**Background**

A rental firm hires out spraying drones to rice growers by the day. It needs an agricultural spraying hexacopter. Each unit passes through many unpractised hands, rides in pickups, lands in mud and is hosed down at night. The firm repairs its own units at the field's edge.

**Goals**

- Carry 10 litres (10 kg) of spray and fly ten minutes on one charge.
- Deliver at least 3 l/min, with drop size adjustable in flight.
- Hold height with a full tank after losing one motor, long enough to land.
- Fold and unfold by one person without tools.
- Let a failed motor be changed in the field with hex keys and no soldering.

**Constraints**

- Volume: 1,000 a year.
- Price to the firm: €4,500 without packs and charger.
- Mass with packs, tank empty: 18 kg at most, for one person to lift.
- In flight: 2.5 m at most over the blades, to start from farm tracks.
- Folded: within a 1.1 m square, between a pickup's wheel arches, and 600 mm high.
- Landing at 1 m/s with a full tank; 3 g jolts on hung equipment when carried empty.
- Up to 45 °C, rain, fertiliser and pesticide mist, hose washing.
- It must take two of the firm's packs: 22.2 V, 16 Ah, 86 x 52 x 190 mm, 1.9 kg each.
- The firm's spraying accessories fix with two M3 screws 28.4 mm apart.

The maker is a machinery works with milling, turning, welding, press, sheet and assembly shops and a small print room. It has regular suppliers for castings, forgings, mouldings, extrusions, rubber, composites, springs, gears, electronics and coatings.

---

## What 26 kg in the air asks

I allow 16 kg empty plus 10 kg of liquid. Hover is then 26 x 9.81 / 6 = 42.5 N a rotor. For recoveries I design each arm for 118 N at one rotor.

If one motor stops, the opposite one must idle to keep balance. Four rotors then carry 255 / 4 = 64 N each.

## Rotor size against the pickup bed

With 64 mm between neighbouring discs, the ring's radius is blade diameter D + 64 and the span is 3D + 128. The 2.5 m limit would allow D = 790 mm. With the hinge where it is, that aircraft folds to about 1.12 m, which is too wide.

I take 636 mm folding propellers on a 700 mm radius. That is 2.04 m over the blades and about 0.93 x 0.85 m folded.

## Choices that shape the aircraft

| Choice | Taken | Rejected, and why |
|---|---|---|
| Fold | Sideways, 115°, each arm clipped to its neighbour | Downward: pods reach 417 mm from a hinge 435 mm high, so they hang 18 mm above the mud |
| Lock | Threaded sleeve over a taper | Lever latch: quicker, but its play grows with wear; the sleeve has 2.5 mm of take-up, about half of it for wear |
| Drops | Two spinning discs under the side motors | Pressure nozzles: drop size is tied to flow |
| Outer arm | Aluminium tube 30 x 1 | Carbon: saves about 0.2 kg over six arms, which the mass limit doesn't need, and costs more |
| Hinges | Moulded glass-filled nylon | Milled aluminium: 18 hinge pieces per aircraft are too dear |

## Arm, fold and hub

At the fold, 118 N x 0.378 m = 44.6 N m. Where the outer tube leaves its close seat, the moment is 118 x 0.340 = 40 N m. With I = 9,590 mm⁴ that gives 63 MPa.

The hinge root has a half-round tongue on the side away from the pin. The sleeve squeezes it onto the leaf's core. If it takes half the moment, it sees 22.3 N m x 20.5 / 35,800 mm⁴ = 13 MPa. Lug and butt faces take the rest.

Two slit clamps, 58 mm apart between the hub's plates, hold each inner tube. The outer one is pushed up with 118 x 620 / 58 = 1.26 kN; the inner one is pulled down with 1.14 kN. The two plates share this over a free 50 mm: 630 N x 25 mm in about 100 mm of width. At 2 mm thick they would see some 240 MPa, about the yield of 6061-T6, which leaves no margin in a recovery. So both are 2.5 mm thick, for about 0.15 kg more: 630 x 25 x 6 / (100 x 2.5²) = 151 MPa, against 54 MPa in hover. I still proof-load the first hub.

## Torque at the driven axes

| Axis | Needs | Has |
|---|---|---|
| Rotor, hover | 317 W ideal / 0.65 at 3,300 rpm = 1.4 N m | 1.6 N m rated |
| Rotor, 118 N | 1.4 x 118 / 42.5 = 3.9 N m | 4 N m peak; 3 % over on an assumed 0.65 isn't proof, so measure it before release |
| Disc, 1.5 l/min | 0.025 kg/s x 1,675 rad/s x 0.039² = 0.064 N m | 0.09 N m rated |
| Pump, 3 l/min just under its 3.5 bar cut-off | 17.5 W hydraulic | 60 W motor |

The rotors are direct drive, without reducers. The lower of two 6900 bearings takes the 118 N and 25 N of preload, against a static rating of about 1.3 kN. The disc motor's own bearings carry the disc.

## Tank, packs and landing gear

The tank hangs between four splayed legs on four M6 screws. The packs lie on a tray above it, also carried by the legs, so changing the tank leaves them alone. The filler stands ahead of the packs and can be opened with them strapped in.

Legs and skids are 18 x 1 mm 7075 tube, on a 468 mm track.

## Materials and processes at 1,000 a year

| Pieces | Material, process | What it asks of the shape |
|---|---|---|
| Hub plates, tray, blade straps | Aluminium, laser-cut | Flat; screw and tab holes |
| Root clamps, blade hubs | 6061-T6, milled | Plain blocks and plates |
| Arm tubes, legs, skids | Aluminium tube, sawn; the arms' also drilled | Constant section |
| Pods, covers | A380, die-cast, then machined | 2° draft, cored pockets |
| Hinges, leg fittings | PA6-GF30, injection-moulded | Ribs and pockets; hinge threads cut later |
| Canopy, collars | ASA, injection-moulded | Thin drafted shells |
| Side panels | ASA sheet, die-cut | Tabs in both plates |
| Tank | HDPE, rotomoulded | 3 mm wall, 6 mm outside radii, blind bosses |
| Caps, strainer | PP, injection-moulded | Open-and-shut tools |
| Motor bases and bells, atomiser bodies | 6061-T6, turned | Bearing seats on one axis |
| Atomiser discs | Acetal, turned and milled | Concentric seat and rim |

Blades, bearings, windings, magnets, controllers, pump, fittings and avionics are bought.

## Current, cables and hoses

The packs in series give 44.4 V and 710 Wh. Hover while spraying takes 6 x 13 + 2 x 4 + 1.4 + 0.4 = 88 A, or 3.9 kW, through 150 A plugs and 10 mm² leads. The main rail has no fuse, because opening it would drop the aircraft. Pump and atomiser supplies are fused at 7 A.

A 9 mm harness runs inside each arm and through the hinge's 25 mm bore. The pin sits 28 mm to the side, so folding draws about 2 x 28 x sin 57.5° = 47 mm of cable; a loose coil supplies it. Each pod unplugs inside its tube.

A 12 mm hose feeds pump, flow meter and tee. Two 8 mm hoses go under the side arms, with a sag at the fold. A check valve at each disc stops dripping.

## Assembly and field repair

1. Fit leg sockets, clamps and distribution board to the bottom plate, then legs and skids.
2. Build motors into pods and pods onto arms. Push the arms into the clamps and peg them.
3. Stand the panels in their slots and close the top plate; its screws tighten the clamps.
4. Fit flight controller and canopy, then tray, tank, atomisers, propellers and packs.

To change a motor, undo four neck screws and a side peg, draw the pod out and part two plugs. On a side arm, the spray hose and atomiser plug come off too.

## Check against the brief

| Target | Verdict |
|---|---|
| 10 litres | Estimated 10.7; to be tested |
| Ten minutes | 650 of 710 Wh if full weight and spraying last throughout: only 8 % left; to be tested. Work out first, from the packs' discharge curve, whether the 42 V landing limit comes sooner |
| 3 l/min, adjustable drops | Ratings allow it; to be tested. Disc speed has no feedback |
| One motor lost | 64 N needs 2.1 N m, above the 1.6 rating and below the peak; land at once; to be tested, once the windings' heating is worked out. Heading can't be steered apart from tilt |
| Fold without tools | Met; each sleeve needs about seven turns, then slides. An arm's last degrees are free only once its neighbour has swung away |
| Motor change | Met: hex keys, plugs, no soldering |
| 18 kg empty | Estimated 16; to be weighed |
| 2.5 m in flight | Met: 2.04 m |
| 1.1 m square, 600 mm high | Met: about 0.93 x 0.85 m, 518.5 mm |
| 1 m/s landing | Legs estimated good to 1.2 m/s, not shown here; calculate legs and nylon fittings with one skid touching first; to be tested |
| 3 g on hung equipment | About 33 MPa in the pod cover, where A380 yields at about 160; the pump's inserts still need a sum; to be tested |
| Heat, mist, washing | Foam seals, arm bungs, floor valves and potted motor controllers; to be tested. Motor, controller and pack temperatures at 45 °C aren't calculated yet |
| Firm's packs | Met: two take 173 x 190 mm of the 240 x 200 mm tray |
| Accessory screws | Met: two M3, 28.4 mm apart, under every pod; the discs occupy two of the six |
| €4,500 | Not costed, so open until parts and labour are priced; moulded hinges, aluminium arms and the rotomoulded tank serve it |

Weak spots still open:

- The nylon hinge gives an estimated 1.3° in hover and about 4° at peak thrust. A first sample must be proof-loaded with 118 N at the rotor, and creep at 45 °C worked out.
- The strainer's slots widen to 1.65 mm at the foot, while the discs have 1.5 mm holes; the slots must become narrower than the holes.
- On the side arms, the clip's jaw passes hose and cable by only about 5 mm. If they rub, the drop tie's 10 mm spacer must grow.

design.py (build123d, millimetres) builds the pieces and their assembly, and ends with product, the parts list, where each made piece names the folder of its shop programs. Its other words: bodies: what moves as one, the first standing still; joins: how the copies of a body hold; joints: a tree, each at 0 in the pose drawn; stops: copies that meet at the end of a range; cables: drawn only; order: each copy with the way it comes from, and how far; show: about six seconds of the product at work; carries: the load of its use; yearly: how many are made in a year; spec: the ratings, loads, sizes and flows of such a product; drives: what moves each axis; tools: tool points with their payload; balances: it walks, flies, swims or balances. Part 1 of 5:

FILE: design.py
"""Crop-spraying hexacopter, 10 litres: folding arms, a tank between the legs and two disc atomisers."""

import functools
import math

from build123d import *


def sin(angle):
    return math.sin(math.radians(angle))


def cos(angle):
    return math.cos(math.radians(angle))


def tan(angle):
    return math.tan(math.radians(angle))


def circle_of(radius, count, first=0):
    """Points evenly spaced on a circle."""
    return [(radius * cos(first + 360 * k / count), radius * sin(first + 360 * k / count)) for k in range(count)]


def four(x, y):
    """The corners of a centred rectangle."""
    return [(x, y), (-x, y), (-x, -y), (x, -y)]


# ---------------------------------------------------------------- sizes

# Rotor plan
WHEELBASE, ARM_COUNT = 1400, 6
ROTOR_R = WHEELBASE / 2
AXIS_Z, DIHEDRAL = 427, 1.5  # the arms' axes meet at this height and rise outward
SIDE_ARMS = (0, 3)  # they carry the atomisers
ROTOR_ANGLES = (-55, 100, -100, 13, 25, 42)  # of the blades to their arm

# Threads and screws; each screw without a locknut goes in with medium-strength threadlocker
PITCH = {2: 0.4, 2.5: 0.45, 3: 0.5, 4: 0.7, 5: 0.8, 6: 1}
CLEAR = {2: 2.4, 2.5: 2.9, 3: 3.4, 4: 4.5, 5: 5.5, 6: 6.6}
KEY = {2: 1.5, 2.5: 2, 3: 2.5, 4: 3, 5: 4, 6: 5}
CAP_HEAD = {2: 3.8, 2.5: 4.5, 3: 5.5, 4: 7}
BUTTON_HEAD = {3: 5.7, 4: 7.6, 5: 9.5, 6: 10.5}
SUNK_HEAD = 2.24  # times the thread
LOCKNUT = {3: (5.5, 2.4, 4), 4: (7, 3.2, 5), 5: (8, 4.7, 6.2)}  # over flats, metal height, whole height
WASHER = {4: (4.3, 9, 0.8), 5: (5.3, 10, 1)}
WAVE_ROOM, WAVE_FREE = 0.7, 0.9  # a wave spring's height fitted and free
SNUG = 4.2  # holes for M4 bolts that locate
DOG_D, DOG_L, DOG_HOLE = 2.5, 1.25, 2.6  # the point of an M4 set screw, ISO 4028, and its hole in a tube's wall
PEGS = {"Root peg": 8, "Pod peg": 5}  # their lengths; they locate the arms' tubes and leave the cable way free
LEAD_IN = 0.5
BRASS_INSERT = {3: (4, 4), 4: (5, 6)}  # heat-set, in the mouldings: hole and length
DRAFT, RIB_DRAFT = 1, 2  # of moulded walls; of ribs and pockets
CAST_DRAFT, CORE_DRAFT, CAST_CORNER = 2, 2.5, 1  # of die castings: outside, inside, and the least inside radius

# Hub
PLATE_T, FLOOR_Z, ROOF_Z = 2.5, 410, 452
HUB_H = ROOF_Z - FLOOR_Z
HUB_FACE, HUB_EDGE, HUB_CORNER = 142, 141, 6  # the plates' edges at the arms and at the panels
HUB_OPENING, OPENING_CORNER, PLATE_HOLE = 62, 10, 4.3  # over the board; for the clamps' screws
PANEL_R, PANEL_W, PANEL_T, PANEL_PLAY = 138, 91, 2, 0.4
TAB_W, TAB_X = 12, 28
PANEL_SEAL, PANEL_SEAL_RIM = (95, HUB_H + 2, 5), 4  # a foam frame behind each panel, squeezed between the plates and two clamps
FLOOR_VALVES = [(-104, 0), (104, 0)]  # rubber flaps under the floor let condensate out and no spray in
AERIALS, AERIAL_HOLE, AERIAL = [(-36, 118), (36, 118)], 6, (3, 31)  # quarter-wave whips under the metal floor
WINDOW = (21, 13, 21)  # of the status lamp: width above, width below, height
GROMMET_HOLE, GROMMET_LIP, GROMMET_BITE, MAIN_LEAD = 14, 1.5, 0.4, 7  # the floor squeezes each grommet onto its cables; the lead is 10 mm2 silicone
GROMMETS = [(15, 0), (-15, 0), (0, 78), (0, -78)]  # the two main leads, the atomisers' cables, pump and flow meter
SPINNER_CABLE, PUMP_CABLE, METER_CABLE = 4, 4.5, 2.2
SPINNER_WAYS, PUMP_WAYS = [(2.8, SPINNER_CABLE), (-2.8, SPINNER_CABLE)], [(-2, PUMP_CABLE), (3.2, METER_CABLE)]  # each cable has a hole of its own, which closes on it
CLAMP_T, CLAMP_W, CLAMP_SLIT, CLAMP_SCREW_Y = 8, 52, 2, 21.5
CLAMP_R = (80, HUB_FACE - CLAMP_T / 2)
CLAMP_CHAMFER, ROOT_PEG_X = 0.7, CLAMP_R[0] + 0.5
COLLAR_D, COLLAR_L, COLLAR_FLATS, COLLAR_FLANGE = 49, 21, 44, 3.5
COLLAR_BODY, COLLAR_CHAMFER, COLLAR_WALL = 47, 3, 2  # it is hollow toward the hub
COLLAR_SCREWS, COLLAR_NOTCH, COLLAR_PLAY = circle_of(21, 4, 45), 6, 1
COLLAR_NICKS, COLLAR_NICK = [side + turn for side in (0, 180) for turn in (-27, 0, 27)], (2, 2, 2.5)  # in the flange's rim
CANOPY_FLAT, CANOPY_CORNER, CANOPY_WALL, CANOPY_EAR_T = 72.5, 4, 2, 2.5  # from the centre to a side
CANOPY_ROOF = [(CANOPY_FLAT, 47), (42, 53), (24, 64)]  # eaves, foot of the crest, crest
CANOPY_NOSE_Z, CANOPY_NOSE_SLOPE, CANOPY_CREASE = 39, 38, 5
CANOPY_SEAM = (3, 0.4)  # a step under the eaves: how far, how deep
CANOPY_SEAL_T, CANOPY_SEAL_ROOM, CANOPY_SEAL_FLAT, CANOPY_SKIRT = 3, 2, 67, 4  # the wall stands on a foam ring, inside a skirt of that height
CANOPY_SCREW_R, CANOPY_EAR_W = 90, 10
CANOPY_SCREWS = circle_of(CANOPY_SCREW_R, 6, 30)
CLINCH_HOLE = 4.2

# Board and avionics
BOARD_FLAT, BOARD_CORNER, BOARD_T, BOARD_LIFT = 58, 8, 2, 6
BOARD_Z = FLOOR_Z + BOARD_LIFT
BOARD_POSTS, BOARD_HOLE, POST_L = four(47.5, 27.5), 3.2, 40
MOTOR_SOCKET_R, XT60 = 44, (8.2, 16, 22)
AUX_SOCKETS, XT30 = four(7, 54), (10.2, 5.2, 15)
XT60_PINS, XT30_PINS, LEAD_HOLE = (7.2, 4.5), (5, 1.8), 5  # pitch and hole; the hole for a battery lead
SENSE_SOCKET, SENSE_PLUG, SENSE_PINS = (32, -20), (7.4, 5.8, 10), (2.5, 1)  # JST XH, beside the shunts that measure the packs' whole current
DECK_Z, DECK, DECK_SLOT_X, DECK_SLOT = BOARD_Z + BOARD_T + POST_L, (106, 82, 8), 34, (56, 12)
DECK_T = 2.5  # with the controller on firm tape, 0.5 thick, it bounces at 440 Hz and sways at 280; the blades pass at 96 to 200 Hz
CONTROLLER, RADIO, POWER_MODULE, SATELLITE = (48, 72, 15), (42, 28, 12), (42, 28, 14), (44, 13)
MODULE_Y, MODULE_PAD = 110, (38, 24, 5)  # power module and radio stand clear of the floor
MODULE_Z, MODULES = FLOOR_Z + MODULE_PAD[2], [(0, -MODULE_Y), (0, MODULE_Y)]
COMPASS = (22, 18, 6)  # on the front panel, the spot in the hub that is farthest from the battery leads

# Arms
INNER_FLATS, INNER_CORNER, INNER_WALL, INNER_FROM = 32, 5, 1.5, 72
OUTER_D, OUTER_WALL = 30, 1
TUBE_PLAY, BOND_PLAY = 0.15, 0.35  # a clamp or bolt closes the first; epoxy fills the second, round the inner tube, which is drawn to 0.1
MOTOR_LEAD, SIGNAL_LEAD, HARNESS = 4, 1.8, 9  # 12 AWG silicone, for supply and phases; two of them and the signal lead in a braided sleeve
BUNG_X, BUNG_T, BUNG_BITE, BUNG_HOLE_Z, BUNG_SLIT = 157, 8, 1, 5, 0.5  # foam round the harness shuts each arm off from the hub
MOUTH_BUNG_X = 90  # a second one keeps the leads off the tube's end
TUBE_DRAIN_X, TUBE_DRAIN = BUNG_X + BUNG_T + 4, 3  # water that gets into an arm leaves at its bung, outside hub and collar
ARM_PLUG, ARM_PLUG_X = (8.2, 16, 30), -100  # XT60, in the outer tube, from the motor's axis; it comes out with the pod
SIGNAL_PLUG, SIGNAL_PLUG_Z = (5, 9, 20), 5  # it lies over the XT60

# Fold hinge: x = 0 is the butt face
HINGE_X, PIN_Y, PIN_HOLE = 322, -28, 5.2
FOLD_CLIPPED, FOLD = 115, 116.6  # the tube lies in the next arm's clip; without the clip, the pod lands on that arm's hinge
HINGE_D, CORE_D, WAY_D = 41, 34, 25  # barrel, the leaf's core, the cable way
WAY_EDGE, BOLT_SLEEVE_D = 3, 6  # the harness slides over round mouths and over plain sleeves on the bolts
ROOT_L, ROOT_BLOCK, ROOT_FLATS, ROOT_CORNER, ROOT_SEAT = 60, 18, 38, 10, 22
ROOT_BOLTS = (-53, -28)
ROOT_PLUG_X, ROOT_PLUG_HOLE, ROOT_PLUG = -41, 6, (18, 2)  # a cap on the hole through which the epoxy goes in
TONGUE_L = 28
# The root's tongue and the leaf's land are the two halves of one taper. The sleeve floats on its thread and can't seat on one half alone: it squeezes the tongue onto the
# leaf's core, and its edges onto the land's shoulders, which keep it from twisting round the core. That takes half of the sleeve's take-up; the rest is for wear
TAPER_FROM, TAPER_R, TAPER_PLAY, TONGUE_PLAY = 11.5, 19.3, 0.1, 0.1
TONGUE_OUT = [(TAPER_R, TONGUE_L), (HINGE_D / 2, TAPER_FROM)]
LUG_R, LUG_H, HEEL_X, HEEL_R = 6.5, 16, 8, 2
FORK_GAP, FORK_END, FORK_CORNER, FORK_FLOOR = LUG_H + 2 * WASHER[5][2] + 0.3, -16, 2, -8
FORK_GROOVES, FORK_GROOVE = (-15, -12.5, -10), (1, 1.5)  # between the ribs on the fork's side: width, depth
HINGE_WALL, HINGE_RIB, WAY_FUNNEL = 4, 2.5, 14  # pockets from above and below leave a tube round the cable way, in a grid of ribs
HINGE_GRID, BUTT_T = (7.5, 10.5), 3.5
LUG_POCKET = ((0, 24), (9, 5))  # middle and size
LEAF_CORE_Y, LEAF_CORE, LEAF_CORE_DEPTH = -19.5, (9, 3), 5  # the lug's neck is cored from the butt face, so that its loaded top and bottom stay whole
LEAF_L, LEAF_SEAT, LEAF_BLEND, LUG_BLEND = 63, 4, 4.2, 5.2
LEAF_PIN_X, LEAF_PIN = 18, (2.5, 6)  # a dowel under the sleeve clocks the tube, and is set in the same epoxy
LOCK_D, LOCK_PITCH, LOCK_FROM, LOCK_TO, LOCK_TRAVEL = 38, 2, 32, 45, 22  # M38 x 2, greased
LEAF_OUT = [(16.6, LEAF_L), (CORE_D / 2, LEAF_L - 1.5), (CORE_D / 2, LOCK_TO + 0.5), (LOCK_D / 2, LOCK_TO - 1.5), (LOCK_D / 2, LOCK_FROM), (17.5, LOCK_FROM - 1),
            (17.5, TONGUE_L + 1), *[(r - TAPER_PLAY, x) for r, x in TONGUE_OUT], (HINGE_D / 2, HEEL_X + 1), (HINGE_D / 2, 0)]
LEAF_BORE, LEAF_LAND = OUTER_D + BOND_PLAY, 38  # the land locates the tube; beyond it the bore opens toward its mouth
LEAF_IN = [(15.8, LEAF_L), (15.45, LEAF_L - LEAD_IN), (LEAF_BORE / 2, LEAF_LAND), (LEAF_BORE / 2, LEAF_SEAT), (WAY_D / 2 + LEAD_IN, LEAF_SEAT), (WAY_D / 2, LEAF_SEAT - LEAD_IN), (WAY_D / 2, 0)]
SLEEVE_D, SLEEVE_TAKE_UP, SLEEVE_RELIEF = 47, 2.5, (43, 48)  # from where it first bears, it can be screwed on so far
SLEEVE_FROM, SLEEVE_TAIL_R = HEEL_X + SLEEVE_TAKE_UP, CORE_D / 2 + 0.2
# An O-ring in the sleeve's tail, squeezed by a fifth, drags on the leaf with about 1 N m over the last four turns, so that it can't shake loose
LOCK_RING, RING_GROOVE, RING_GROOVE_R = (33.5, 2), (50, 52.6), CORE_D / 2 + 1.6
SLEEVE_NECK, SLEEVE_BLEND = 54, 4
SLEEVE_OUT = [(22.5, SLEEVE_FROM), (SLEEVE_D / 2, SLEEVE_FROM + 1), (SLEEVE_D / 2, 50), (20.5, SLEEVE_NECK), (20.5, LEAF_L - 1), (19.5, LEAF_L)]
SLEEVE_IN = [(21.1, SLEEVE_FROM), *TONGUE_OUT[::-1], (TAPER_R - 0.2, LOCK_FROM - 1), (LOCK_D / 2, LOCK_FROM - 1), (LOCK_D / 2, SLEEVE_RELIEF[1]), (SLEEVE_TAIL_R, SLEEVE_RELIEF[1]),
             (SLEEVE_TAIL_R, RING_GROOVE[0]), *[(RING_GROOVE_R, x) for x in RING_GROOVE], (SLEEVE_TAIL_R, RING_GROOVE[1]), (SLEEVE_TAIL_R, LEAF_L)]
FLUTES, FLUTE_D, FLUTE_DEPTH, FLUTE_FROM, FLUTE_L = 24, 8, 0.8, 14, 31
CLIP_LUG_FROM = 8  # where the clip's lug grows out of the barrel
CLIP_Y, CLIP_LUG_R, CLIP_LUG_H, CLIP_T, CLIP_REACH, CLIP_DROP = 31.5, 7, 12, 10, 50, 3
CLIP_WEB = [(0, HINGE_D / 2), (-9, HINGE_D / 2, 8), (-23, 12, 16), (-44, 15), (-44, -21), (-23, -15, 16), (-9, -HINGE_D / 2, 8), (0, -HINGE_D / 2)]
CLIP_WALL, CLIP_MOUTH, CLIP_HOLE, CLIP_PLAY, CLIP_WAVE = 4, 27, 4.4, 0.3, (4.3, 9)
CLIP_LIP = [(-5, CLIP_MOUTH / 2), (-5, 18.3), (-10, 17.5, 4), (-17, 20.5, 1), (-18.5, 18, 1), (-9, CLIP_MOUTH / 2, 4)]  # it leads the tube in
CLIP_RIM, CLIP_RIB, CLIP_CELL_DEPTH, CLIP_GRID, CLIP_GRID_AT = 2, 1.6, 3.8, (7, 5.5), (-17, -1.5)
CLAW_CELLS, CLAW_CELL = range(-110, 111, 20), (1.5, 4.4, 3)  # between the ribs round the claw: width, length, depth
INNER_L = HINGE_X - ROOT_SEAT - INNER_FROM

# Motor pod: the motor's axis crosses the tube's at the origin
POD_D, POD_TOP, POD_BOTTOM, POD_DECK, POD_ROOM = 78, 8, -11, 3.5, 70
NECK_D, NECK_END, NECK_ROOT, NECK_SEAT, NECK_W, EAR_W = 36, -88, -43, -45, 39, 51
NECK_SIDE, NECK_BLEND = [(NECK_END, EAR_W / 2, 3), (-69, EAR_W / 2, 4), (-64, NECK_W / 2, 6), (0, NECK_W / 2)], 12
NECK_SLIT, NECK_SLIT_L = 1.5, 26
NECK_SCREWS = [(x, y) for x in (-83, -73) for y in (-21.5, 21.5)]
NECK_NOTCH_X, NECK_NOTCH, EAR_NOTCH_X, EAR_NOTCH = -68, (8, 1), -78, (5, 1)  # width and depth: across the neck's top, and between the screws of each ear
EAR_NOTCHES = [(EAR_NOTCH_X, side * ((EAR_W + EAR_NOTCH[0]) / 2 - EAR_NOTCH[1])) for side in (-1, 1)]
POD_STOCK, NECK_STOCK = 0.5, 0.3  # left on the deck, and at the mouth of the neck's cored bore
CORED_LEAD, NECK_POCKET, NECK_POCKETS = (7, 9.5), (3.5, 15), [(-40.5, side * 16.3) for side in (-1, 1)]  # of the screws' holes, from above and below; pockets under the neck's root
POD_PEG_X = -53  # it sets the rotor upright
POD_WAY, POD_WAY_Z, POD_WAY_L, POD_SHAFT_HOLE, POD_THREAD = (20, 13), -2.5, 14, 19, 8  # the controller's plugs pass the way
PHASE_SLOT, PHASE_Y, PHASE_PITCH = (24, 9), -27.5, 5.5  # the motor's plug passes the slot
POD_BUSH_L, SUPPLY_PITCH, RUBBER_BITE, PHASE_LIP = 9, 8, 0.2, (1.2, 0.7)  # slit rubber then lines both, with a hole for each lead; lips under and over the deck
# The controller hangs under the deck on the motor's four screws, so that the cover comes off without a wire on it; z = 0 against the deck
ESC_W, ESC_Y, ESC_SPREADER, ESC_T, ESC_WELL = 34, (-18, 26), 2, 5.5, 6.5
ESC_Z = POD_TOP - POD_DECK
PHASE_PLUG, PHASE_PLUG_AT = (18.8, 8, 12, 7), (0, 16)  # width, height, grip, nose; its socket's mouth
LAMP_PLUG, LAMP_PLUG_AT, SOCKET_WALL, PLUG_GRIP = (6, 4.5, 5, 3), (-13.5, 2), 1, 0.06
MOTOR_SCREWS, COVER_SCREWS = circle_of(18, 4, 45), circle_of(31.5, 4, 45)
COVER_D, COVER_T = 73, 6
COVER_POCKET, COVER_RIM, COVER_RIB, COVER_CORNER, COVER_BOSS, ROOM_CORNER = 4, 2.5, 3, 2, 7.5, 2
NOZZLE_SCREWS, NOZZLE_MOUNT = [(0, -14.2), (0, 14.2)], (10, 38, 2)  # nozzle mount, two M3 at 28.4, in a rib under the cover
COVER_DRAINS, COVER_DRAIN_D = [(-12, 26), (12, -26)], 2.5
LAMP, LAMP_X, LAMP_SCREWS = (15, 32, 13), -34.5, [(-38, -12.5), (-38, 12.5)]
LAMP_FLUTES, LAMP_FLUTE_PITCH, LAMP_FLUTE_D = 7, 3.5, 1.6
OUTER_L = ROTOR_R + NECK_SEAT - HINGE_X - LEAF_SEAT

# Motor: z = 0 on the pod's deck
BEARING_BORE, BEARING_D, BEARING_W, BEARING_RACE, BALL_D = 10, 22, 6, 13.8, 3.2  # 6900
BALL_TRACK_R = (BEARING_BORE + BEARING_D) / 4
# Nothing is pressed through the balls: the outer rings, round which the unbalance turns, are bonded with retaining compound, and the ground g6 journal slides in.
# A wave spring under the shaft's collar preloads the pair against the clip, the way that the thrust pulls
SEAT_R, JOURNAL_R = (BEARING_D + 0.03) / 2, (BEARING_BORE - 0.01) / 2
PRELOAD_WAVE, PRELOAD_ROOM, PRELOAD_STRIP, PRELOAD_WAVES, PRELOAD_TURNS, PRELOAD_BITE = (10.2, 13.6), 2.2, 0.25, 3, 3, 0.2  # 4.3 high when free, so 0.2 of scatter is 2.5 N
STATOR_D, STATOR_H, STATOR_BORE, STATOR_Z, SLOTS, MAGNETS = 62, 15, 27, 7.5, 24, 28
STATOR_TOP = STATOR_Z + STATOR_H
BASE_FLANGE = 4.5
BASE_OUT = [(13.1, STATOR_TOP), (STATOR_BORE / 2, STATOR_TOP - 0.4), (STATOR_BORE / 2, STATOR_Z), (15.5, STATOR_Z), (15.5, BASE_FLANGE), (21.6, BASE_FLANGE), (22, BASE_FLANGE - 0.4), (22, 0)]
BASE_IN = [(11.3, STATOR_TOP), (SEAT_R, STATOR_TOP - 0.3), (SEAT_R, STATOR_TOP - BEARING_W), (9.75, STATOR_TOP - BEARING_W),
           (9.75, BEARING_W), (SEAT_R, BEARING_W), (SEAT_R, 0.3), (11.3, 0)]
BELL_D, BELL_TOP, BELL_CEILING, BELL_BOSS, BELL_BORE = 76, 29, 26.5, 32, 13.5
RING_D, RING_Z, RING_H = 72, 6.5, 17
BELL_OUT = [(16.6, BELL_BOSS), (17, BELL_BOSS - 0.4), (17, BELL_TOP), (37.4, BELL_TOP), (BELL_D / 2, BELL_TOP - 0.6), (BELL_D / 2, 26.5), (37.6, 26.5), (37.6, 25),
            (BELL_D / 2, 25), (BELL_D / 2, 1.4), (37.6, 1)]
BELL_IN = [(BELL_BORE / 2 + 0.3, BELL_BOSS), (BELL_BORE / 2, BELL_BOSS - 0.3), (BELL_BORE / 2, BELL_CEILING), (34.5, BELL_CEILING), (34.5, RING_Z + RING_H),
           (RING_D / 2 + 0.02, RING_Z + RING_H), (RING_D / 2 + 0.02, 1.4), (36.4, 1)]
BELL_VENTS, BELL_VENT_D = circle_of(26, 6), 12
SHAFT_HEAD, SHAFT_HEAD_H, SHAFT_PRESS, CLIP_GROOVE = 16, 2, 0.04, (8, 1.05)  # DIN 6799 8
SHAFT_COLLAR = STATOR_TOP + PRELOAD_ROOM
SHAFT_OUT = [(4.6, -2.5), (JOURNAL_R, -2.1), (JOURNAL_R, -CLIP_GROOVE[1]), (CLIP_GROOVE[0] / 2, -CLIP_GROOVE[1]), (CLIP_GROOVE[0] / 2, 0), (JOURNAL_R, 0),
             (JOURNAL_R, SHAFT_COLLAR), (6.6, SHAFT_COLLAR), (6.6, BELL_CEILING - 0.5), ((BELL_BORE + SHAFT_PRESS) / 2, BELL_CEILING), ((BELL_BORE + SHAFT_PRESS) / 2, BELL_BOSS),
             (SHAFT_HEAD / 2, BELL_BOSS), (SHAFT_HEAD / 2, BELL_BOSS + SHAFT_HEAD_H - 0.4), (SHAFT_HEAD / 2 - 0.4, BELL_BOSS + SHAFT_HEAD_H)]

# Propeller: z = 0 on the bell's boss
BLADE_PIN, BLADE_PIN_X, BLADE_ROOT_W, BLADE_ROOT_T, BLADE_NECK = 5, 20, 22, 6.5, 35
BLADE_EYE, BLADE_WASHER, BLADE_WAVE = 8, (8.1, 18, 0.5), (8.2, 15)
BLADE_HUB_T, BLADE_HUB_R, BLADE_HUB_END, STRAP_T, STRAP_HOLE = 6, 18.5, 10, 2.5, BLADE_PIN + 0.1
HUB_SCREWS, HUB_PILOT = [(0, -12.5), (0, 12.5)], (SHAFT_HEAD + 0.1, SHAFT_HEAD_H + 0.2)
BLADE_Z = BLADE_HUB_T + BLADE_WASHER[2]
STRAP_Z = BLADE_Z + BLADE_ROOT_T + BLADE_WASHER[2] + WAVE_ROOM
# Each blade swings on a headed steel bush, pressed into the hub from below. Its screw clamps the strap solid on the bush's end;
# a wave spring gives the folding friction. At 6000 rpm the blade's 1.9 kN bend the bush with 90 MPa
BUSH_SINK, BUSH_HEAD, BUSH_PRESS, BUSH_PLAY = (12, 1.3), (11.5, 1.2), 0.03, 0.05
BUSH_OUT = [((BLADE_EYE - BUSH_PLAY) / 2 - 0.2, STRAP_Z), ((BLADE_EYE - BUSH_PLAY) / 2, STRAP_Z - 0.2), ((BLADE_EYE - BUSH_PLAY) / 2, BLADE_HUB_T),
            ((BLADE_EYE + BUSH_PRESS) / 2, BLADE_HUB_T - 0.3), ((BLADE_EYE + BUSH_PRESS) / 2, BUSH_SINK[1]), (BUSH_HEAD[0] / 2, BUSH_SINK[1]), (BUSH_HEAD[0] / 2, BUSH_SINK[1] - BUSH_HEAD[1])]
BLADE_SWING = 145  # until its neck nears the other root
BLADE_FROM, BLADE_STEP = 28, 27  # its sections, from the pin: chord, leading edge, pitch angle, thickness, rise
BLADE_ROWS = [(20, 10, 0, 6, 0), (37, 14.5, 13, 5.7, 0), (54, 19, 19, 5.1, 0.4), (57, 20, 17.5, 4.6, 1), (54.5, 19.5, 14, 4.1, 1.7), (50.5, 18, 11.5, 3.6, 2.4),
              (46, 16, 10, 3.2, 3.1), (41, 14, 8.5, 2.8, 3.9), (35.5, 11.5, 7.5, 2.3, 4.7), (28, 8, 6.5, 1.8, 5.6), (13, 0, 6, 1.1, 6.5)]
AEROFOIL = [(0, 0), (0.08, 0.36), (0.3, 0.55), (0.6, 0.47), (0.9, 0.2), (1, 0), (0.9, -0.08), (0.6, -0.26), (0.3, -0.42), (0.08, -0.32)]

# Legs: z runs up the leg, +x points outward
TRACK, LEG_Y, SPLAY, LEG_D, LEG_WALL, LEG_L = 468, 60, 20, 18, 1, 389.5
SKID_L, FOAM_D, FOAM_FROM, FOAM_L, FOAM_EDGE, SKID_BITE = 506, 34, 78, 170, 1.5, 1
SKID_CAP_D, SKID_CAP_L, SKID_CAP_TIP = 21, 11, 5
SKID_Z = FOAM_D / 2
LEG_TOP = (FLOOR_Z - PLATE_T - SKID_Z) / cos(SPLAY)  # along the leg from the skid's axis to the hub
GRIP_D, GRIP_L, GRIP_WEB, GRIP_BLEND, GRIP_SLIT, GUSSET_T, FLANGE_T = 23, 28, 10, 2, 1.2, 3.5, 3
GRIP_SCREW_X, GRIP_SCREW_Z, GRIP_LOBE = 16.5, 7.5, 4.5
LEG_BORE, LEG_LEDGE = LEG_D + TUBE_PLAY, 1.2  # the leg stands on a ledge in socket and tee
TEE_D, TEE_W, TEE_COLLAR, TEE_TOP, TEE_SEAT, TEE_LOBE, TEE_WAIST = 24, 34, 22.5, 35, 14, 4.2, 12.5
TEE_SCREW_Y, TEE_SCREW_Z = 13.5, (15, TEE_TOP - TEE_LOBE)  # the lower pair grips the skid
TEE_SCREWS = [(side * TEE_SCREW_Y, z) for z in TEE_SCREW_Z for side in (-1, 1)]
SOCKET_L, SOCKET_GUSSET, SOCKET_SCREWS, SOCKET_BOSS = 40, 27, (-20, 1), 10.5
SOCKET_SEAT = TEE_SEAT + LEG_L - LEG_TOP
TANK_CLAMP_Z, PAD_X, PAD_T, PAD_SCREW_Y = 212, -12, 4, 21
TRAY_Z, TRAY_T, TRAY = 285, 2.5, (240, 200, 12)  # z of its top
TRAY_SLOT, TRAY_SLOT_PITCH, TRAY_SLOTS, TRAY_SLOT_LEAN, STRAP_SLOT = (70, 13), 22, 7, 20, (30, 3.5)
TRAY_BOLT = (0, -95)
TRAY_HEEL, TRAY_FOOT, TRAY_SCREW = 13.5, 19, 11  # the foot of the tray clamp: its start, length and screw
BOSS_HOLE, BOSS_L = 8, 10.5  # for the M4 inserts of socket and tray clamp
TRAY_CLAMP_Z = TRAY_Z + GRIP_L / 2 * cos(SPLAY) + TRAY_HEEL * sin(SPLAY)
PACK, PACK_Y, PACK_PAD = (86, 190, 52), 3, (70, 180, 2)
PACK_Z, PACKS = TRAY_Z + PACK_PAD[2], [(side * (PACK[0] + 1) / 2, PACK_Y) for side in (-1, 1)]
STRAP_Y, WEBBING = (-35, 35), (25, 1.5)
BATTERY_PLUG, BATTERY_POLES, BALANCE_PLUG = (23, 11.5, 42), 11, (18, 6, 17)  # a 150 A pair and the pitch of its contacts; JST-XH

# Tank: facets by a point, the heading of their normal and its rise


def facet_through(start, end, rise):
    """The facet of that rise which holds the crease from start to end; the tank lies on the crease's left."""
    dx, dy, dz = [b - a for a, b in zip(start, end)]
    return start, math.degrees(math.atan2(dy, dx) - math.acos(-tan(rise) * dz / math.hypot(dx, dy))), rise


BELT_Z, BILGE_Z, HIP_Z, DECK_TOP, WELL_Z, TANK_TOP = 177, 170, 190, 251, 240, 272  # an upright band runs along each side from the bilge to the hip
TANK_REAR, TANK_REAR_X, TANK_HIP, TANK_WALL, TANK_EDGE = -173.5, 95, -111, 3, 6
TANK_SHOULDER, TANK_FRONT, TANK_FRONT_X = 96, 226, 66
INSERT_FLANGE = 0.8
INSERT = {4: (6, 9, 9), 6: (9, 13, 12)}  # blind inserts: body, flange, length
TANK_HALF = TRACK / 2 - (HIP_Z - SKID_Z) * tan(SPLAY) + (PAD_X - INSERT_FLANGE) / cos(SPLAY)
CORNER, HIP, SHOULDER, NOSE = (TANK_REAR_X, TANK_REAR, BELT_Z), (TANK_HALF, TANK_HIP, HIP_Z), (TANK_HALF, TANK_SHOULDER, HIP_Z), (TANK_FRONT_X, TANK_FRONT, HIP_Z)
REAR, CHIN_FACE, BILGE, KEEL = ((0, TANK_REAR, BELT_Z), -90, 11), ((0, TANK_REAR, BELT_Z), -90, -36), ((TANK_HALF, 0, BILGE_Z), 0, -59), ((0, -134, 126), -90, -85)
TANK_FACETS = [(HIP, 0, SPLAY), (HIP, 0, -3), REAR, facet_through(CORNER, HIP, 17), ((0, 0, TANK_TOP), 0, 90), BILGE, CHIN_FACE, facet_through(CORNER, HIP, -35), KEEL,
               facet_through(SHOULDER, NOSE, 10), (NOSE, 90, 5), facet_through(SHOULDER, NOSE, -46), (NOSE, 90, -58)]
# A sunk panel climbs the chin and the rear face, narrows in an S, and crosses the deck as a notch
TANK_PANEL, PANEL_HALF, NOTCH_HALF, STEP_LEAN, STEP_BEND = 6, 75, 59, 40, 15
TANK_CUTS = [[((0, 0, DECK_TOP), 0, -90), ((113, -122, DECK_TOP), 38, -25), ((0, 0, DECK_TOP), 90, 0)],  # rear deck
             [((0, 0, WELL_Z), 0, -90), ((80, 0, WELL_Z), 0, -22), ((0, 98, WELL_Z), 90, -25), ((0, -110, WELL_Z), -90, -50)],  # well under the tray
             [((0, 0, DECK_TOP - TANK_PANEL), 0, -90), ((NOTCH_HALF, 0, DECK_TOP - TANK_PANEL), 0, -STEP_LEAN), ((0, 0, DECK_TOP), 90, 0)]]  # notch
# The floors of the sunk fields, along and up their facets
REAR_FIELD = [(PANEL_HALF, -10), (PANEL_HALF, 33, STEP_BEND), (NOTCH_HALF, 52, STEP_BEND), (NOTCH_HALF, 90)]
CHIN_FIELD = [(38, -76), (PANEL_HALF, -22, STEP_BEND), (PANEL_HALF, 10)]
KEEL_FIELD, KEEL_DEPTH = [(24, -162, 10), (24, -90, 10)], 8
BILGE_FIELDS, BILGE_DEPTH = [[(-76, 15), (-76, -16, 10), (-113, -74, 7), (-88, -74, 7), (-56, -24, 10), (-56, 15)],
                             [(24, 15), (24, -50, 10), (6, -96, 8), (70, -96, 8), (44, -24, 10), (44, 15)]], 5
REAR_INSERTS, BILGE_INSERTS = [(x, up) for x in (-32, 32) for up in (17, 58)], [(-32, -14), (6, -14), (-56, -72), (-18, -72)]
TANK_POCKET, TANK_POCKETS = (24, 48), [((side * 116, -136, 221), -90 + side * 43, 10) for side in (-1, 1)]
FILLER_Y, DRAIN_ALONG, NECK_FLANGE, NECK_WALL = 166, 199, 3, 4  # the drain from the keel's rear end
FILLER_NECK = FILLER_D, FILLER_PITCH, FILLER_BORE, FILLER_HOLE, FILLER_L = 80, 3, 66, 72, 19  # M80 x 3
DRAIN_NECK = DRAIN_D, DRAIN_PITCH, DRAIN_BORE, DRAIN_HOLE, DRAIN_L = 36, 2, 20, 25, 22  # M36 x 2
SEAL_T, SEAL_SQUEEZE, SEAL_BITE, FILLER_SEAL_BORE, DRAIN_SEAL_BORE = 2, 0.3, 0.6, 70, 27
BASKET_LIP, BASKET_FOOT, BASKET_DEPTH, BASKET_WALL, BASKET_SLOTS, BASKET_SLOT = 2.5, 25, 45, 1.2, 30, (1, -8)  # a slot's width and top
PORT_D, PORT_PITCH = 12, 1.25  # thread of the push-in fittings
FILLER_CAP_R, FILLER_CAP_T, FILLER_CAP_MOUTH, VENT_RIM = 43.5, 3, -16, (8, 10, 8)  # z = 0 on the seal; the rim round the vent: inside, outside, top
VENT_STEM, VENT_HOLES, VENT_HOLE_D, VENT_FLAP = 3, circle_of(5, 3), 2, 16  # air goes in past a rubber flap and out through a duckbill in its stem
FILLER_THREAD, DRAIN_THREAD = (-12, -5.5), (14, 4)  # in the caps, from their start to their relief
FILLER_GRIPS, FILLER_GRIP_R, FILLER_GRIP_D, FILLER_GRIP_Z = 12, 52, 20, -7
DRAIN_CAP_R, DRAIN_CAP_T, DRAIN_CAP_MOUTH, DRAIN_CAP_END, DRAIN_CAP_HOLLOW = 22, 3, 14, -8, (9.5, 18.5)  # z = 0 on the seal; it is hollow round the port's boss
DRAIN_GRIPS, DRAIN_GRIP_R, DRAIN_GRIP_D, DRAIN_GRIP_Z = 10, 25.5, 10, 8

# Pump: z up its axis, +y into the tank, the origin on the tank's face
PUMP_DOWN, PUMP_PLATE, PUMP_PLATE_T, PUMP_PLATE_HOLE = 34.5, (82, 66), 3, 5.8  # the wide holes, under washers, take up the scatter of the tank's shrinkage
PUMP_WASHER = (4.3, 12, 1.6)  # DIN 7349
PUMP_INSERTS = [(x, z) for x in (-33, 33) for z in (-16, 23)]
PUMP_SPARES = [(-33, 3.5), (33, 3.5)]
PUMP_FEET = [(x, z) for x in (-13, 13) for z in (-18, 10)]
PUMP_AXIS, PUMP_PORT_Z, PUMP_HEAD_W = -42, -40, 46
HOSE, LINE = (12, 8), (8, 5)  # outside, bore
HOSE_GRIP, HOSE_BITE = 12, 0.7  # how far it goes into a fitting; what collet or barb takes off its diameter
BARB_D, BARB_L, HOSE_CLIP = 9.5, 2.5, (11.8, 0.6, 7)  # behind each of the flow meter's barbs an ear clip is closed to this bore; its band

# Atomiser: z = 0 at the top of the rod's socket, which leans toward the tank
HANGER_DROP, ROD_LEAN, HANGER_BAR, HANGER_DISC, HANGER_LEG = 24, 3.5, (18, 38, 4), (46, 50, 2), (10, 7)
YOKE_SCREWS, YOKE_THREAD = [(0, -21), (0, 21)], 10
DRIVER = (38, 30, 13)
ROD_D, ROD_WALL, ROD_TOP, ROD_L, ROD_SCREW_Z = 17, 1.5, -56, 123, -68
ROD_FLANGE, ROD_GROOVE, ROD_GROOVE_R = 7, (-72, -74), 9.5
ROD_SOCKET_OUT = [(9.5, -76), (10, -75.5), (10, ROD_GROOVE[1]), (ROD_GROOVE_R, ROD_GROOVE[1]), (ROD_GROOVE_R, ROD_GROOVE[0]), (10, ROD_GROOVE[0]),
                  (10, -ROD_FLANGE), (24.8, -ROD_FLANGE), (25, -ROD_FLANGE + 0.2), (25, 0)]
ROD_SOCKET_IN = [(8.9, -76), ((ROD_D + TUBE_PLAY) / 2, -75.6), ((ROD_D + TUBE_PLAY) / 2, ROD_TOP), (6, ROD_TOP), (6, 0)]
CASE_D, CASE_TOP, CASE_FLOOR, CASE_BOTTOM, CASE_BORE = 38, -182, -204, -206, 29
SPINNER_CAN, SPINNER_END, SPIGOT_D, SPIGOT_L = (28, 18.5), (25, 4), 10, 3.5  # the motor; its spigot centres both case and foot
CASE_FINS, FIN_GROOVE, FIN_ROOT = [-189 - 3 * k for k in range(5)], 1.5, 17
CASE_OUT = [(18.6, CASE_TOP), (CASE_D / 2, CASE_TOP - 0.4),
            *[p for z in CASE_FINS for p in ((CASE_D / 2, z), (FIN_ROOT, z), (FIN_ROOT, z - FIN_GROOVE), (CASE_D / 2, z - FIN_GROOVE))], (CASE_D / 2, CASE_BOTTOM)]
CASE_IN = [(CASE_BORE / 2 + 0.3, CASE_TOP), (CASE_BORE / 2, CASE_TOP - 0.3), (CASE_BORE / 2, CASE_FLOOR), (SPIGOT_D / 2, CASE_FLOOR), (SPIGOT_D / 2, CASE_BOTTOM)]
CONE_TOP, CONE_SCREW_Z, CONE_FLANGE, CONE_SPIGOT, CONE_ROOM = -166, -175, CASE_TOP + 2, CASE_TOP - 3, (26, CASE_TOP + 1)
CONE_SPOT, CONE_SPOT_R = 5, 13  # a spot face for the set screw
CAP_SCREW_R, CAP_SCREW_SINK, CAP_THREAD = 16.75, 5, 5
CONE_OUT = [(10, CONE_TOP), (17, CONE_FLANGE), (CASE_D / 2, CONE_FLANGE), (CASE_D / 2, CASE_TOP), (CASE_BORE / 2 - 0.03, CASE_TOP),
            (CASE_BORE / 2 - 0.03, CONE_SPIGOT + 0.3), (CASE_BORE / 2 - 0.3, CONE_SPIGOT)]
CONE_IN = [(8.9, CONE_TOP), ((ROD_D + TUBE_PLAY) / 2, CONE_TOP - 0.4), ((ROD_D + TUBE_PLAY) / 2, ROD_TOP - ROD_L), (6, ROD_TOP - ROD_L),
           (6, CONE_ROOM[1]), (CONE_ROOM[0] / 2, CONE_ROOM[1]), (CONE_ROOM[0] / 2, CONE_SPIGOT)]
FOOT_T, FOOT_NECK_D, FOOT_NECK, FOOT_LOBE_R, INLET_R, INLET_ANGLE = 9, 24, 4, 8, 26, -40
CAP_SCREWS, CAP_THREADS = circle_of(CAP_SCREW_R, 4, 45), circle_of(CAP_SCREW_R, 4, 45 - INLET_ANGLE)  # in the cone and in the case
FOOT_CHANNEL, FOOT_CHANNEL_Z, FOOT_PLUG_L, FOOT_OUTLET_R, FOOT_OUTLET = 3.3, -5.5, 5, 8, (4, -3.5)  # a set screw with thread sealant plugs the channel
LIP_SEAL_T, LIP_SEAL_PRESS = 2, 0.09  # shaft seal 6 x 10 x 2
FOOT_BORE, FOOT_SEAT, FOOT_SINK, FOOT_INLET = 6.5, SPIGOT_L - CASE_FLOOR + CASE_BOTTOM + LIP_SEAL_T, (6, 3.2), (5, 7.5)
SPINNER_SCREWS, SPINDLE_D, SPINDLE_PLAY = [(0, -8), (0, 8)], 6, 0.02
DISC_Z, DISC_WELL, DISC_SEAT, DISC_FLOOR = CASE_BOTTOM - FOOT_T - FOOT_NECK - 0.5, 3.5, 6.5, 9  # the plain spindle centres the disc in its seat
DISC_OUT = [(26, 0), (39, -12), (39, -12.5)]
DISC_LIP_R, DISC_LIP_T, DISC_WELL_R = 13, 1.5, 15  # the lip keeps the spun liquid in until it has passed the holes
DISC_IN = [(DISC_LIP_R, 0), (DISC_LIP_R, -DISC_LIP_T), (DISC_WELL_R, -DISC_LIP_T), (DISC_WELL_R, -DISC_WELL), (SPINDLE_D / 2 + 0.3, -DISC_WELL), (SPINDLE_D / 2, -DISC_WELL - 0.3),
           (SPINDLE_D / 2, -DISC_SEAT), (1, -DISC_SEAT), (1, -DISC_FLOOR), (32.5, -DISC_FLOOR), (38, -12.5)]
DISC_GROOVES, DISC_GROOVE, DISC_HOLE_R, DISC_HOLE_D = 24, (2, 1), DISC_WELL_R - 1.1, 1.5  # each hole feeds a groove, which runs out between two teeth of the rim
DISC_SLOT, DISC_SLOT_TOP, FLATS_PLAY = (4.5, 7, 1.2), DISC_SEAT - 0.2, 0.15  # two flats on the spindle drive the disc by this slot
STUD_D, STUD_L, DISC_NIP = 4, 7, 0.1  # the spindle's threaded end; the washer nips the disc, then stops on the end of the flats

# Cable ties and in-line plugs
TIE_X, ROOT_TIE_X, LEG_TIE_Z, CABLE_PLUG, TIE_W = 485, 194, 266, (8, 36), 3.6
ROOT_TIE_W, ROOT_TIE_T, ROOT_TIE_LATCH = 17, 1.5, (9, 2.5, 10)  # a wide band on each side arm's inner tube
DROP_TIE_X, TIE_DROP = 608, 10  # at the pod, hose and cable hang on a spacer, so that the clip's jaw passes between them and the folded tube


# ---------------------------------------------------------------- features

X, Y, Z = Vector(1, 0, 0), Vector(0, 1, 0), Vector(0, 0, 1)
ON_FLOOR = (Align.CENTER, Align.CENTER, Align.MIN)


def outline(points):
    """A face through (x, y) corners; a third number rounds that corner."""
    spots, runs = [Vector(*p[:2]) for p in points], []
    for k, p in enumerate(points):
        here, radius = spots[k], p[2] if len(p) > 2 else 0
        back, on = (spots[k - 1] - here).normalized(), (spots[(k + 1) % len(spots)] - here).normalized()
        half = back.get_angle(on) / 2
        leg = radius / tan(half)
        runs.append((here + back * leg, here + (back + on).normalized() * (radius / sin(half) - radius), here + on * leg) if radius else (here,))
    edges = []
    for run, following in zip(runs, runs[1:] + runs[:1]):
        if len(run) == 3:
            edges.append(Edge.make_three_point_arc(*run))
        if (following[0] - run[-1]).length > 1e-6:
            edges.append(Edge.make_line(run[-1], following[0]))
    face = Face(Wire(edges))
    return face if face.normal_at().Z > 0 else -face


def regular(sides, flats, corner=0):
    """A regular polygon with a flat toward +x and round corners."""
    return outline([(*p, corner) for p in circle_of(flats / 2 / cos(180 / sides), sides, 180 / sides)])


def half_section(outside, inside=None, axis="Z"):
    """The half section of a turned piece from its (radius, station) profiles."""
    points = outside + (inside[::-1] if inside else [(0, outside[-1][1]), (0, outside[0][1])])
    return Face(Wire.make_polygon([(r, 0, s) if axis == "Z" else (s, r, 0) for r, s in points]))


def kinks(builder, inner=None):
    """The sharp corners of a sketch in the making; inner picks the hollow (True) or the standing (False) ones."""
    sketch, found = builder.sketch_local, []
    for face in sketch.faces():
        edges = face.outer_wire().order_edges()
        for before, after in zip(edges, edges[1:] + edges[:1]):
            a, b, spot = before.tangent_at(1), after.tangent_at(0), after.position_at(0)
            if a.get_angle(b) > 1 and inner in (None, not face.is_inside(spot + (b - a).normalized() * 0.05)):
                found.append(sketch.vertices().sort_by_distance(spot)[0])
    return found


def both_sides(half):
    """The corners of a right half, and their mirror images."""
    return half + [(-x, *rest) for x, *rest in half[::-1]]


def creases(part):
    """The edges at which two faces meet at an angle."""
    normals = {}
    for face in part.faces():
        for edge in face.edges():
            normals.setdefault(edge, []).append(face.normal_at(edge @ 0.5))
    return [edge for edge, sides in normals.items() if sides[0].get_angle(sides[-1]) > 2]


def cells(sketch, corner):
    """The pockets between ribs, their corners rounded; crumbs too small for a core stay solid."""
    wide = [face.outer_wire() for face in sketch.faces() if face.area > corner * face.outer_wire().length]
    rounded = [Face(wire.offset_2d(-corner).offset_2d(corner)) for wire in wide]
    return [face if face.normal_at().Z > 0 else -face for face in rounded]

def drafted(face, amount, taper=DRAFT, both=False, mode=Mode.ADD):
    """Extrudes a flat face along its normal, or both ways from it, with walls that lean inward."""
    parting = Plane(face)
    prism = Solid.extrude(face, parting.z_dir * amount)
    half = prism.draft([wall for wall in prism.faces() if abs(wall.normal_at().dot(parting.z_dir)) < 0.5], parting, taper)
    body = half + half.mirror(parting) if both else half
    return body if mode == Mode.PRIVATE else add(body, mode=mode)


def frustum(d, start, way, length, taper=DRAFT, mode=Mode.ADD):
    """A boss or a cored hole that narrows from its start."""
    add(Solid.make_cone(d / 2, d / 2 - length * tan(taper), length, Plane(start, z_dir=way)), mode=mode)


def rod(d, start, way, length, mode=Mode.ADD):
    add(Solid.make_cylinder(d / 2, length, Plane(start, z_dir=way)), mode=mode)


def hole(d, start, way, depth):
    rod(d, start, way, depth, Mode.SUBTRACT)


def tapped(d, start, way, depth):
    """A blind thread; its core hole goes three pitches deeper."""
    hole(d, start, way, depth)
    hole(d - PITCH[d], start, way, depth + 3 * PITCH[d])


def countersunk(d, start, way, depth):
    hole(CLEAR[d], start, way, depth)
    add(Solid.make_cone(SUNK_HEAD * d / 2, 0, SUNK_HEAD * d / 2, Plane(start, z_dir=way)), mode=Mode.SUBTRACT)


def lead_in(d, start, way):
    add(Solid.make_cone(d / 2 + LEAD_IN, d / 2, LEAD_IN, Plane(start, z_dir=way)), mode=Mode.SUBTRACT)


def round_mouth(d, radius):
    """Rounds the mouth of a bore along x, in the face x = 0; the metal lies on the side of the radius's sign."""
    size = abs(radius)
    edge = outline([(0, d / 2 + size + 1), (0, d / 2, size), (radius * 1.1, d / 2), (radius * 1.1, d / 2 - 1), (-radius / 10, d / 2 - 1), (-radius / 10, d / 2 + size + 1)])
    revolve(edge, Axis.X, mode=Mode.SUBTRACT)


def slab(x0, x1, y0, y1, z0, z1, mode=Mode.ADD):
    add(Solid.make_box(x1 - x0, y1 - y0, z1 - z0, Plane((x0, y0, z0))), mode=mode)


def axis_z(radius):
    """The height of an arm's axis."""
    return AXIS_Z + radius * tan(DIHEDRAL)


def leg_x(z):
    return TRACK / 2 - (z - SKID_Z) * tan(SPLAY)


def up_leg(z):
    return (z - SKID_Z) / cos(SPLAY)


# ---------------------------------------------------------------- hub

def hub_plate():
    """The outline and the holes that both hub plates have."""
    corner = (HUB_EDGE - HUB_FACE * cos(30)) / sin(30)
    with BuildSketch() as plate:
        Polygon(*[tuple(Vector(HUB_FACE, y).rotate(Axis.Z, 60 * k))[:2] for k in range(ARM_COUNT) for y in (-corner, corner)], align=None)
        fillet(plate.vertices(), HUB_CORNER)
        with PolarLocations(0, ARM_COUNT), Locations(*[(r, side * CLAMP_SCREW_Y) for r in CLAMP_R for side in (-1, 1)]):
            Circle(PLATE_HOLE / 2, mode=Mode.SUBTRACT)
        with PolarLocations(PANEL_R - PANEL_T / 2, ARM_COUNT, 30), Locations((0, -TAB_X), (0, TAB_X)):
            Rectangle(PANEL_T + PANEL_PLAY, TAB_W + PANEL_PLAY, mode=Mode.SUBTRACT)
    return plate.sketch


def leg_screws():
    return [p for offset in SOCKET_SCREWS for p in four(leg_x(FLOOR_Z - PLATE_T) + offset, LEG_Y)]


def make_bottom_plate():
    with BuildPart() as plate:
        with BuildSketch():
            add(hub_plate())
            for spots, d in ((leg_screws(), CLEAR[4]), (BOARD_POSTS, CLEAR[3]), (GROMMETS, GROMMET_HOLE), (AERIALS, AERIAL_HOLE), (FLOOR_VALVES, VENT_STEM)):
                with Locations(*spots):
                    Circle(d / 2, mode=Mode.SUBTRACT)
            with Locations(*FLOOR_VALVES), Locations(*VENT_HOLES):
                Circle(VENT_HOLE_D / 2, mode=Mode.SUBTRACT)
        extrude(amount=PLATE_T)
    return plate.part


def make_top_plate():
    with BuildPart() as plate:
        with BuildSketch():
            add(hub_plate())
            add(regular(6, 2 * HUB_OPENING, OPENING_CORNER), mode=Mode.SUBTRACT)
            with Locations(*CANOPY_SCREWS):
                Circle(CLINCH_HOLE / 2, mode=Mode.SUBTRACT)
        extrude(amount=PLATE_T)
    return plate.part


def lamp_window(play=0):
    above, below, high = WINDOW
    return outline([(above / 2 - play, HUB_H / 2 - play), (-above / 2 + play, HUB_H / 2 - play), (-below / 2 + play, HUB_H / 2 - high + play), (below / 2 - play, HUB_H / 2 - high + play)])


def make_side_panel():
    with BuildPart() as panel:
        with BuildSketch():
            with Locations((0, -PANEL_PLAY / 2)):
                Rectangle(PANEL_W, HUB_H - PANEL_PLAY)
            with Locations((-TAB_X, 0), (TAB_X, 0)):
                Rectangle(TAB_W, HUB_H + 2 * PLATE_T)
        extrude(amount=PANEL_T)
    return panel.part


def make_rear_panel():
    with BuildPart() as panel:
        add(make_side_panel())
        extrude(lamp_window(), amount=PANEL_T, mode=Mode.SUBTRACT)
    return panel.part


def make_panel_seal():
    wide, high, thick = PANEL_SEAL
    with BuildPart() as seal:
        with BuildSketch():
            Rectangle(wide, high)
            RectangleRounded(wide - 2 * PANEL_SEAL_RIM, high - 2 * PANEL_SEAL_RIM, 2, mode=Mode.SUBTRACT)
        extrude(amount=thick)
    return seal.part


def root_clamp(radius):
    """A slit block that stands between the plates; its bore rises with the arm."""
    bore_z = axis_z(radius) - FLOOR_Z
    across = Plane((0, 0, bore_z), x_dir=Y, z_dir=(cos(DIHEDRAL), 0, sin(DIHEDRAL)))
    with BuildPart() as clamp:
        Box(CLAMP_T, CLAMP_W, HUB_H, align=ON_FLOOR)
        with BuildSketch(across):
            add(regular(8, INNER_FLATS + TUBE_PLAY, INNER_CORNER))
            Rectangle(CLAMP_W, CLAMP_SLIT, align=(Align.MIN, Align.CENTER))
        extrude(amount=CLAMP_T, both=True, mode=Mode.SUBTRACT)
        loft([across.offset(CLAMP_T / 2 - CLAMP_CHAMFER + grow) * regular(8, INNER_FLATS + TUBE_PLAY + 2 * grow, INNER_CORNER + grow) for grow in (-1, 2)], mode=Mode.SUBTRACT)
        for y in (-CLAMP_SCREW_Y, CLAMP_SCREW_Y):
            hole(4, (0, y, 0), Z, HUB_H)
            hole(CLEAR[4], (0, y, bore_z), Z, HUB_H)
    return clamp.part


ROOT_PEG = Pos(-CLAMP_R[0], 0, AXIS_Z - FLOOR_Z) * Rot(0, -DIHEDRAL, 0) * Pos(ROOT_PEG_X, 0, 0)  # on the arm's axis, as the inner clamp sees it


def make_inner_clamp():
    """Its peg keeps the arm in the hub, with or without the top plate, which covers it."""
    with BuildPart() as clamp:
        add(root_clamp(CLAMP_R[0]))
        with Locations(ROOT_PEG):
            hole(4, (0, 0, 0), Z, HUB_H)
    return clamp.part


def make_outer_clamp():
    with BuildPart() as clamp:
        add(root_clamp(CLAMP_R[1]))
        for y, z in COLLAR_SCREWS:
            hole(3, (CLAMP_T / 2, y, axis_z(HUB_FACE) - FLOOR_Z + z), -X, CLAMP_T)
    return clamp.part


def make_root_collar():
    rim, body, nose = COLLAR_D / 2, COLLAR_BODY / 2, COLLAR_L - COLLAR_CHAMFER
    with BuildPart() as collar:
        extrude(Plane.YZ * regular(8, COLLAR_FLATS), amount=COLLAR_L, taper=DRAFT / 2)
        revolve(half_section([(body, 0), (body - nose * tan(DRAFT), nose), (body - COLLAR_CHAMFER, COLLAR_L)], axis="X"), Axis.X, mode=Mode.INTERSECT)
        for y, z in COLLAR_SCREWS:
            frustum(COLLAR_NOTCH, (0, y, z), X, COLLAR_L, -DRAFT, Mode.SUBTRACT)
        frustum(COLLAR_D, (0, 0, 0), X, COLLAR_FLANGE, RIB_DRAFT)
        with BuildSketch(Plane.YZ):
            add(regular(8, COLLAR_FLATS - 2 * COLLAR_WALL, INNER_CORNER))
            with Locations(*COLLAR_SCREWS):
                Circle(COLLAR_NOTCH / 2 + COLLAR_WALL, mode=Mode.SUBTRACT)
        extrude(amount=nose - COLLAR_WALL / 2, taper=DRAFT, mode=Mode.SUBTRACT)
        with BuildSketch(Plane.YZ), Locations((0, COLLAR_L / 2 * tan(DIHEDRAL))):  # it has room for the arm's rise
            add(regular(8, INNER_FLATS + COLLAR_PLAY + 2 * COLLAR_L * tan(DRAFT / 2), INNER_CORNER))
        extrude(amount=COLLAR_L, taper=DRAFT / 2, mode=Mode.SUBTRACT)
        for y, z in COLLAR_SCREWS:
            frustum(CLEAR[3], (0, y, z), X, COLLAR_FLANGE, -DRAFT, Mode.SUBTRACT)
        with BuildSketch(Plane.YZ.offset(COLLAR_FLANGE)):
            with Locations(*[Rot(0, 0, turn) * Pos(rim, 0) for turn in COLLAR_NICKS]):
                Rectangle(*COLLAR_NICK[1:])
        extrude(amount=-COLLAR_NICK[0], mode=Mode.SUBTRACT)
    return collar.part


def canopy_body(wall=0, step=0):
    """A six-sided prism under a crested roof, with a facet at each end; the step sets its sides in."""
    eaves, foot, crest = CANOPY_ROOF
    roof = [(eaves[0], eaves[1] - wall), (foot[0] - wall / 3, foot[1] - wall, CANOPY_CREASE + wall), (crest[0] - wall / 3, crest[1] - wall, CANOPY_CREASE - wall)]
    with BuildPart() as body:
        extrude(regular(6, 2 * (CANOPY_FLAT - wall - step), CANOPY_CORNER - wall - step), amount=crest[1], taper=DRAFT)
        with BuildSketch(Plane.XZ):
            add(outline(both_sides([(CANOPY_FLAT, 0), *roof])))
        extrude(amount=2 * CANOPY_FLAT, both=True, mode=Mode.INTERSECT)
        for end in (-1, 1):
            nose = Plane((0, end * CANOPY_FLAT / cos(30), CANOPY_NOSE_Z), z_dir=(0, end * sin(CANOPY_NOSE_SLOPE), cos(CANOPY_NOSE_SLOPE)))
            split(bisect_by=nose.offset(-wall), keep=Keep.BOTTOM)
    return body.part


def make_canopy():
    below, deep = CANOPY_SEAM
    with BuildPart() as room:
        add(canopy_body(CANOPY_WALL))
        fillet([edge for edge in creases(room.part) if edge.center().Z > CANOPY_SKIRT], CANOPY_WALL / 2)
    with BuildPart() as canopy:
        add(Pos(0, 0, -below) * canopy_body())
        split(bisect_by=Plane.XY)
        add(canopy_body(step=deep))
        extrude(regular(6, 2 * (CANOPY_FLAT + CANOPY_WALL), CANOPY_CORNER + CANOPY_WALL), amount=CANOPY_SKIRT, taper=RIB_DRAFT)
        with BuildSketch():
            with PolarLocations(CANOPY_SCREW_R - CANOPY_EAR_W / 2, len(CANOPY_SCREWS), 30):
                SlotCenterToCenter(CANOPY_EAR_W, CANOPY_EAR_W)
        extrude(amount=CANOPY_EAR_T, taper=RIB_DRAFT)
        add(room.part, mode=Mode.SUBTRACT)
        extrude(regular(6, 2 * CANOPY_FLAT, CANOPY_CORNER), amount=CANOPY_SEAL_ROOM, taper=RIB_DRAFT, mode=Mode.SUBTRACT)
        for x, y in CANOPY_SCREWS:
            hole(CLEAR[3], (x, y, 0), Z, CANOPY_SKIRT)
    return canopy.part


def make_canopy_seal():
    with BuildPart() as seal:
        with BuildSketch():
            add(regular(6, 2 * (CANOPY_FLAT - 0.3), CANOPY_CORNER))
            add(regular(6, 2 * CANOPY_SEAL_FLAT, 2), mode=Mode.SUBTRACT)
        extrude(amount=CANOPY_SEAL_T)
    return seal.part


def make_distribution_board():
    with BuildPart() as board:
        with BuildSketch():
            add(regular(6, 2 * BOARD_FLAT, BOARD_CORNER))
            with Locations(*BOARD_POSTS):
                Circle(BOARD_HOLE / 2, mode=Mode.SUBTRACT)
            with Locations(*GROMMETS[:2]):
                Circle(LEAD_HOLE / 2, mode=Mode.SUBTRACT)
            with PolarLocations(MOTOR_SOCKET_R, ARM_COUNT), GridLocations(0, XT60_PINS[0], 1, 2):
                Circle(XT60_PINS[1] / 2, mode=Mode.SUBTRACT)
            with Locations(*AUX_SOCKETS), GridLocations(XT30_PINS[0], 0, 2, 1):
                Circle(XT30_PINS[1] / 2, mode=Mode.SUBTRACT)
            with Locations(SENSE_SOCKET), GridLocations(SENSE_PINS[0], 0, 2, 1):
                Circle(SENSE_PINS[1] / 2, mode=Mode.SUBTRACT)
        extrude(amount=BOARD_T)
    return board.part


def make_controller_deck():
    with BuildPart() as deck:
        with BuildSketch():
            RectangleRounded(*DECK)
            with Locations((-DECK_SLOT_X, 0), (DECK_SLOT_X, 0)):
                SlotOverall(*DECK_SLOT, rotation=90, mode=Mode.SUBTRACT)
            with Locations(*BOARD_POSTS):
                Circle(CLEAR[3] / 2, mode=Mode.SUBTRACT)
        extrude(amount=DECK_T)
    return deck.part


def make_module_pad():
    with BuildPart() as pad:
        with BuildSketch():
            RectangleRounded(*MODULE_PAD[:2], 3)
        extrude(amount=MODULE_PAD[2])
    return pad.part


# ---------------------------------------------------------------- arms

def make_inner_tube():
    with BuildPart() as tube:
        with BuildSketch(Plane.YZ):
            add(regular(8, INNER_FLATS, INNER_CORNER))
            add(regular(8, INNER_FLATS - 2 * INNER_WALL, INNER_CORNER - INNER_WALL), mode=Mode.SUBTRACT)
        extrude(amount=INNER_L)
        for x in ROOT_BOLTS:
            hole(SNUG, (HINGE_X + x - INNER_FROM, -INNER_FLATS, 0), Y, 2 * INNER_FLATS)
        hole(DOG_HOLE, (ROOT_PEG_X - INNER_FROM, 0, 0), Z, INNER_FLATS)
        hole(TUBE_DRAIN, (TUBE_DRAIN_X - INNER_FROM, 0, 0), -Z, INNER_FLATS)
    return tube.part


def make_arm_bung():
    """Slit from its edge to go round the harness; +y is up."""
    with BuildPart() as bung:
        with BuildSketch():
            add(regular(8, INNER_FLATS - 2 * (INNER_WALL - BUNG_BITE), INNER_CORNER))
            with Locations((0, BUNG_HOLE_Z)):
                Circle(HARNESS / 2 - BUNG_BITE / 2, mode=Mode.SUBTRACT)
                Rectangle(BUNG_SLIT, INNER_FLATS, align=(Align.CENTER, Align.MIN), mode=Mode.SUBTRACT)
        extrude(amount=BUNG_T)
    return bung.part
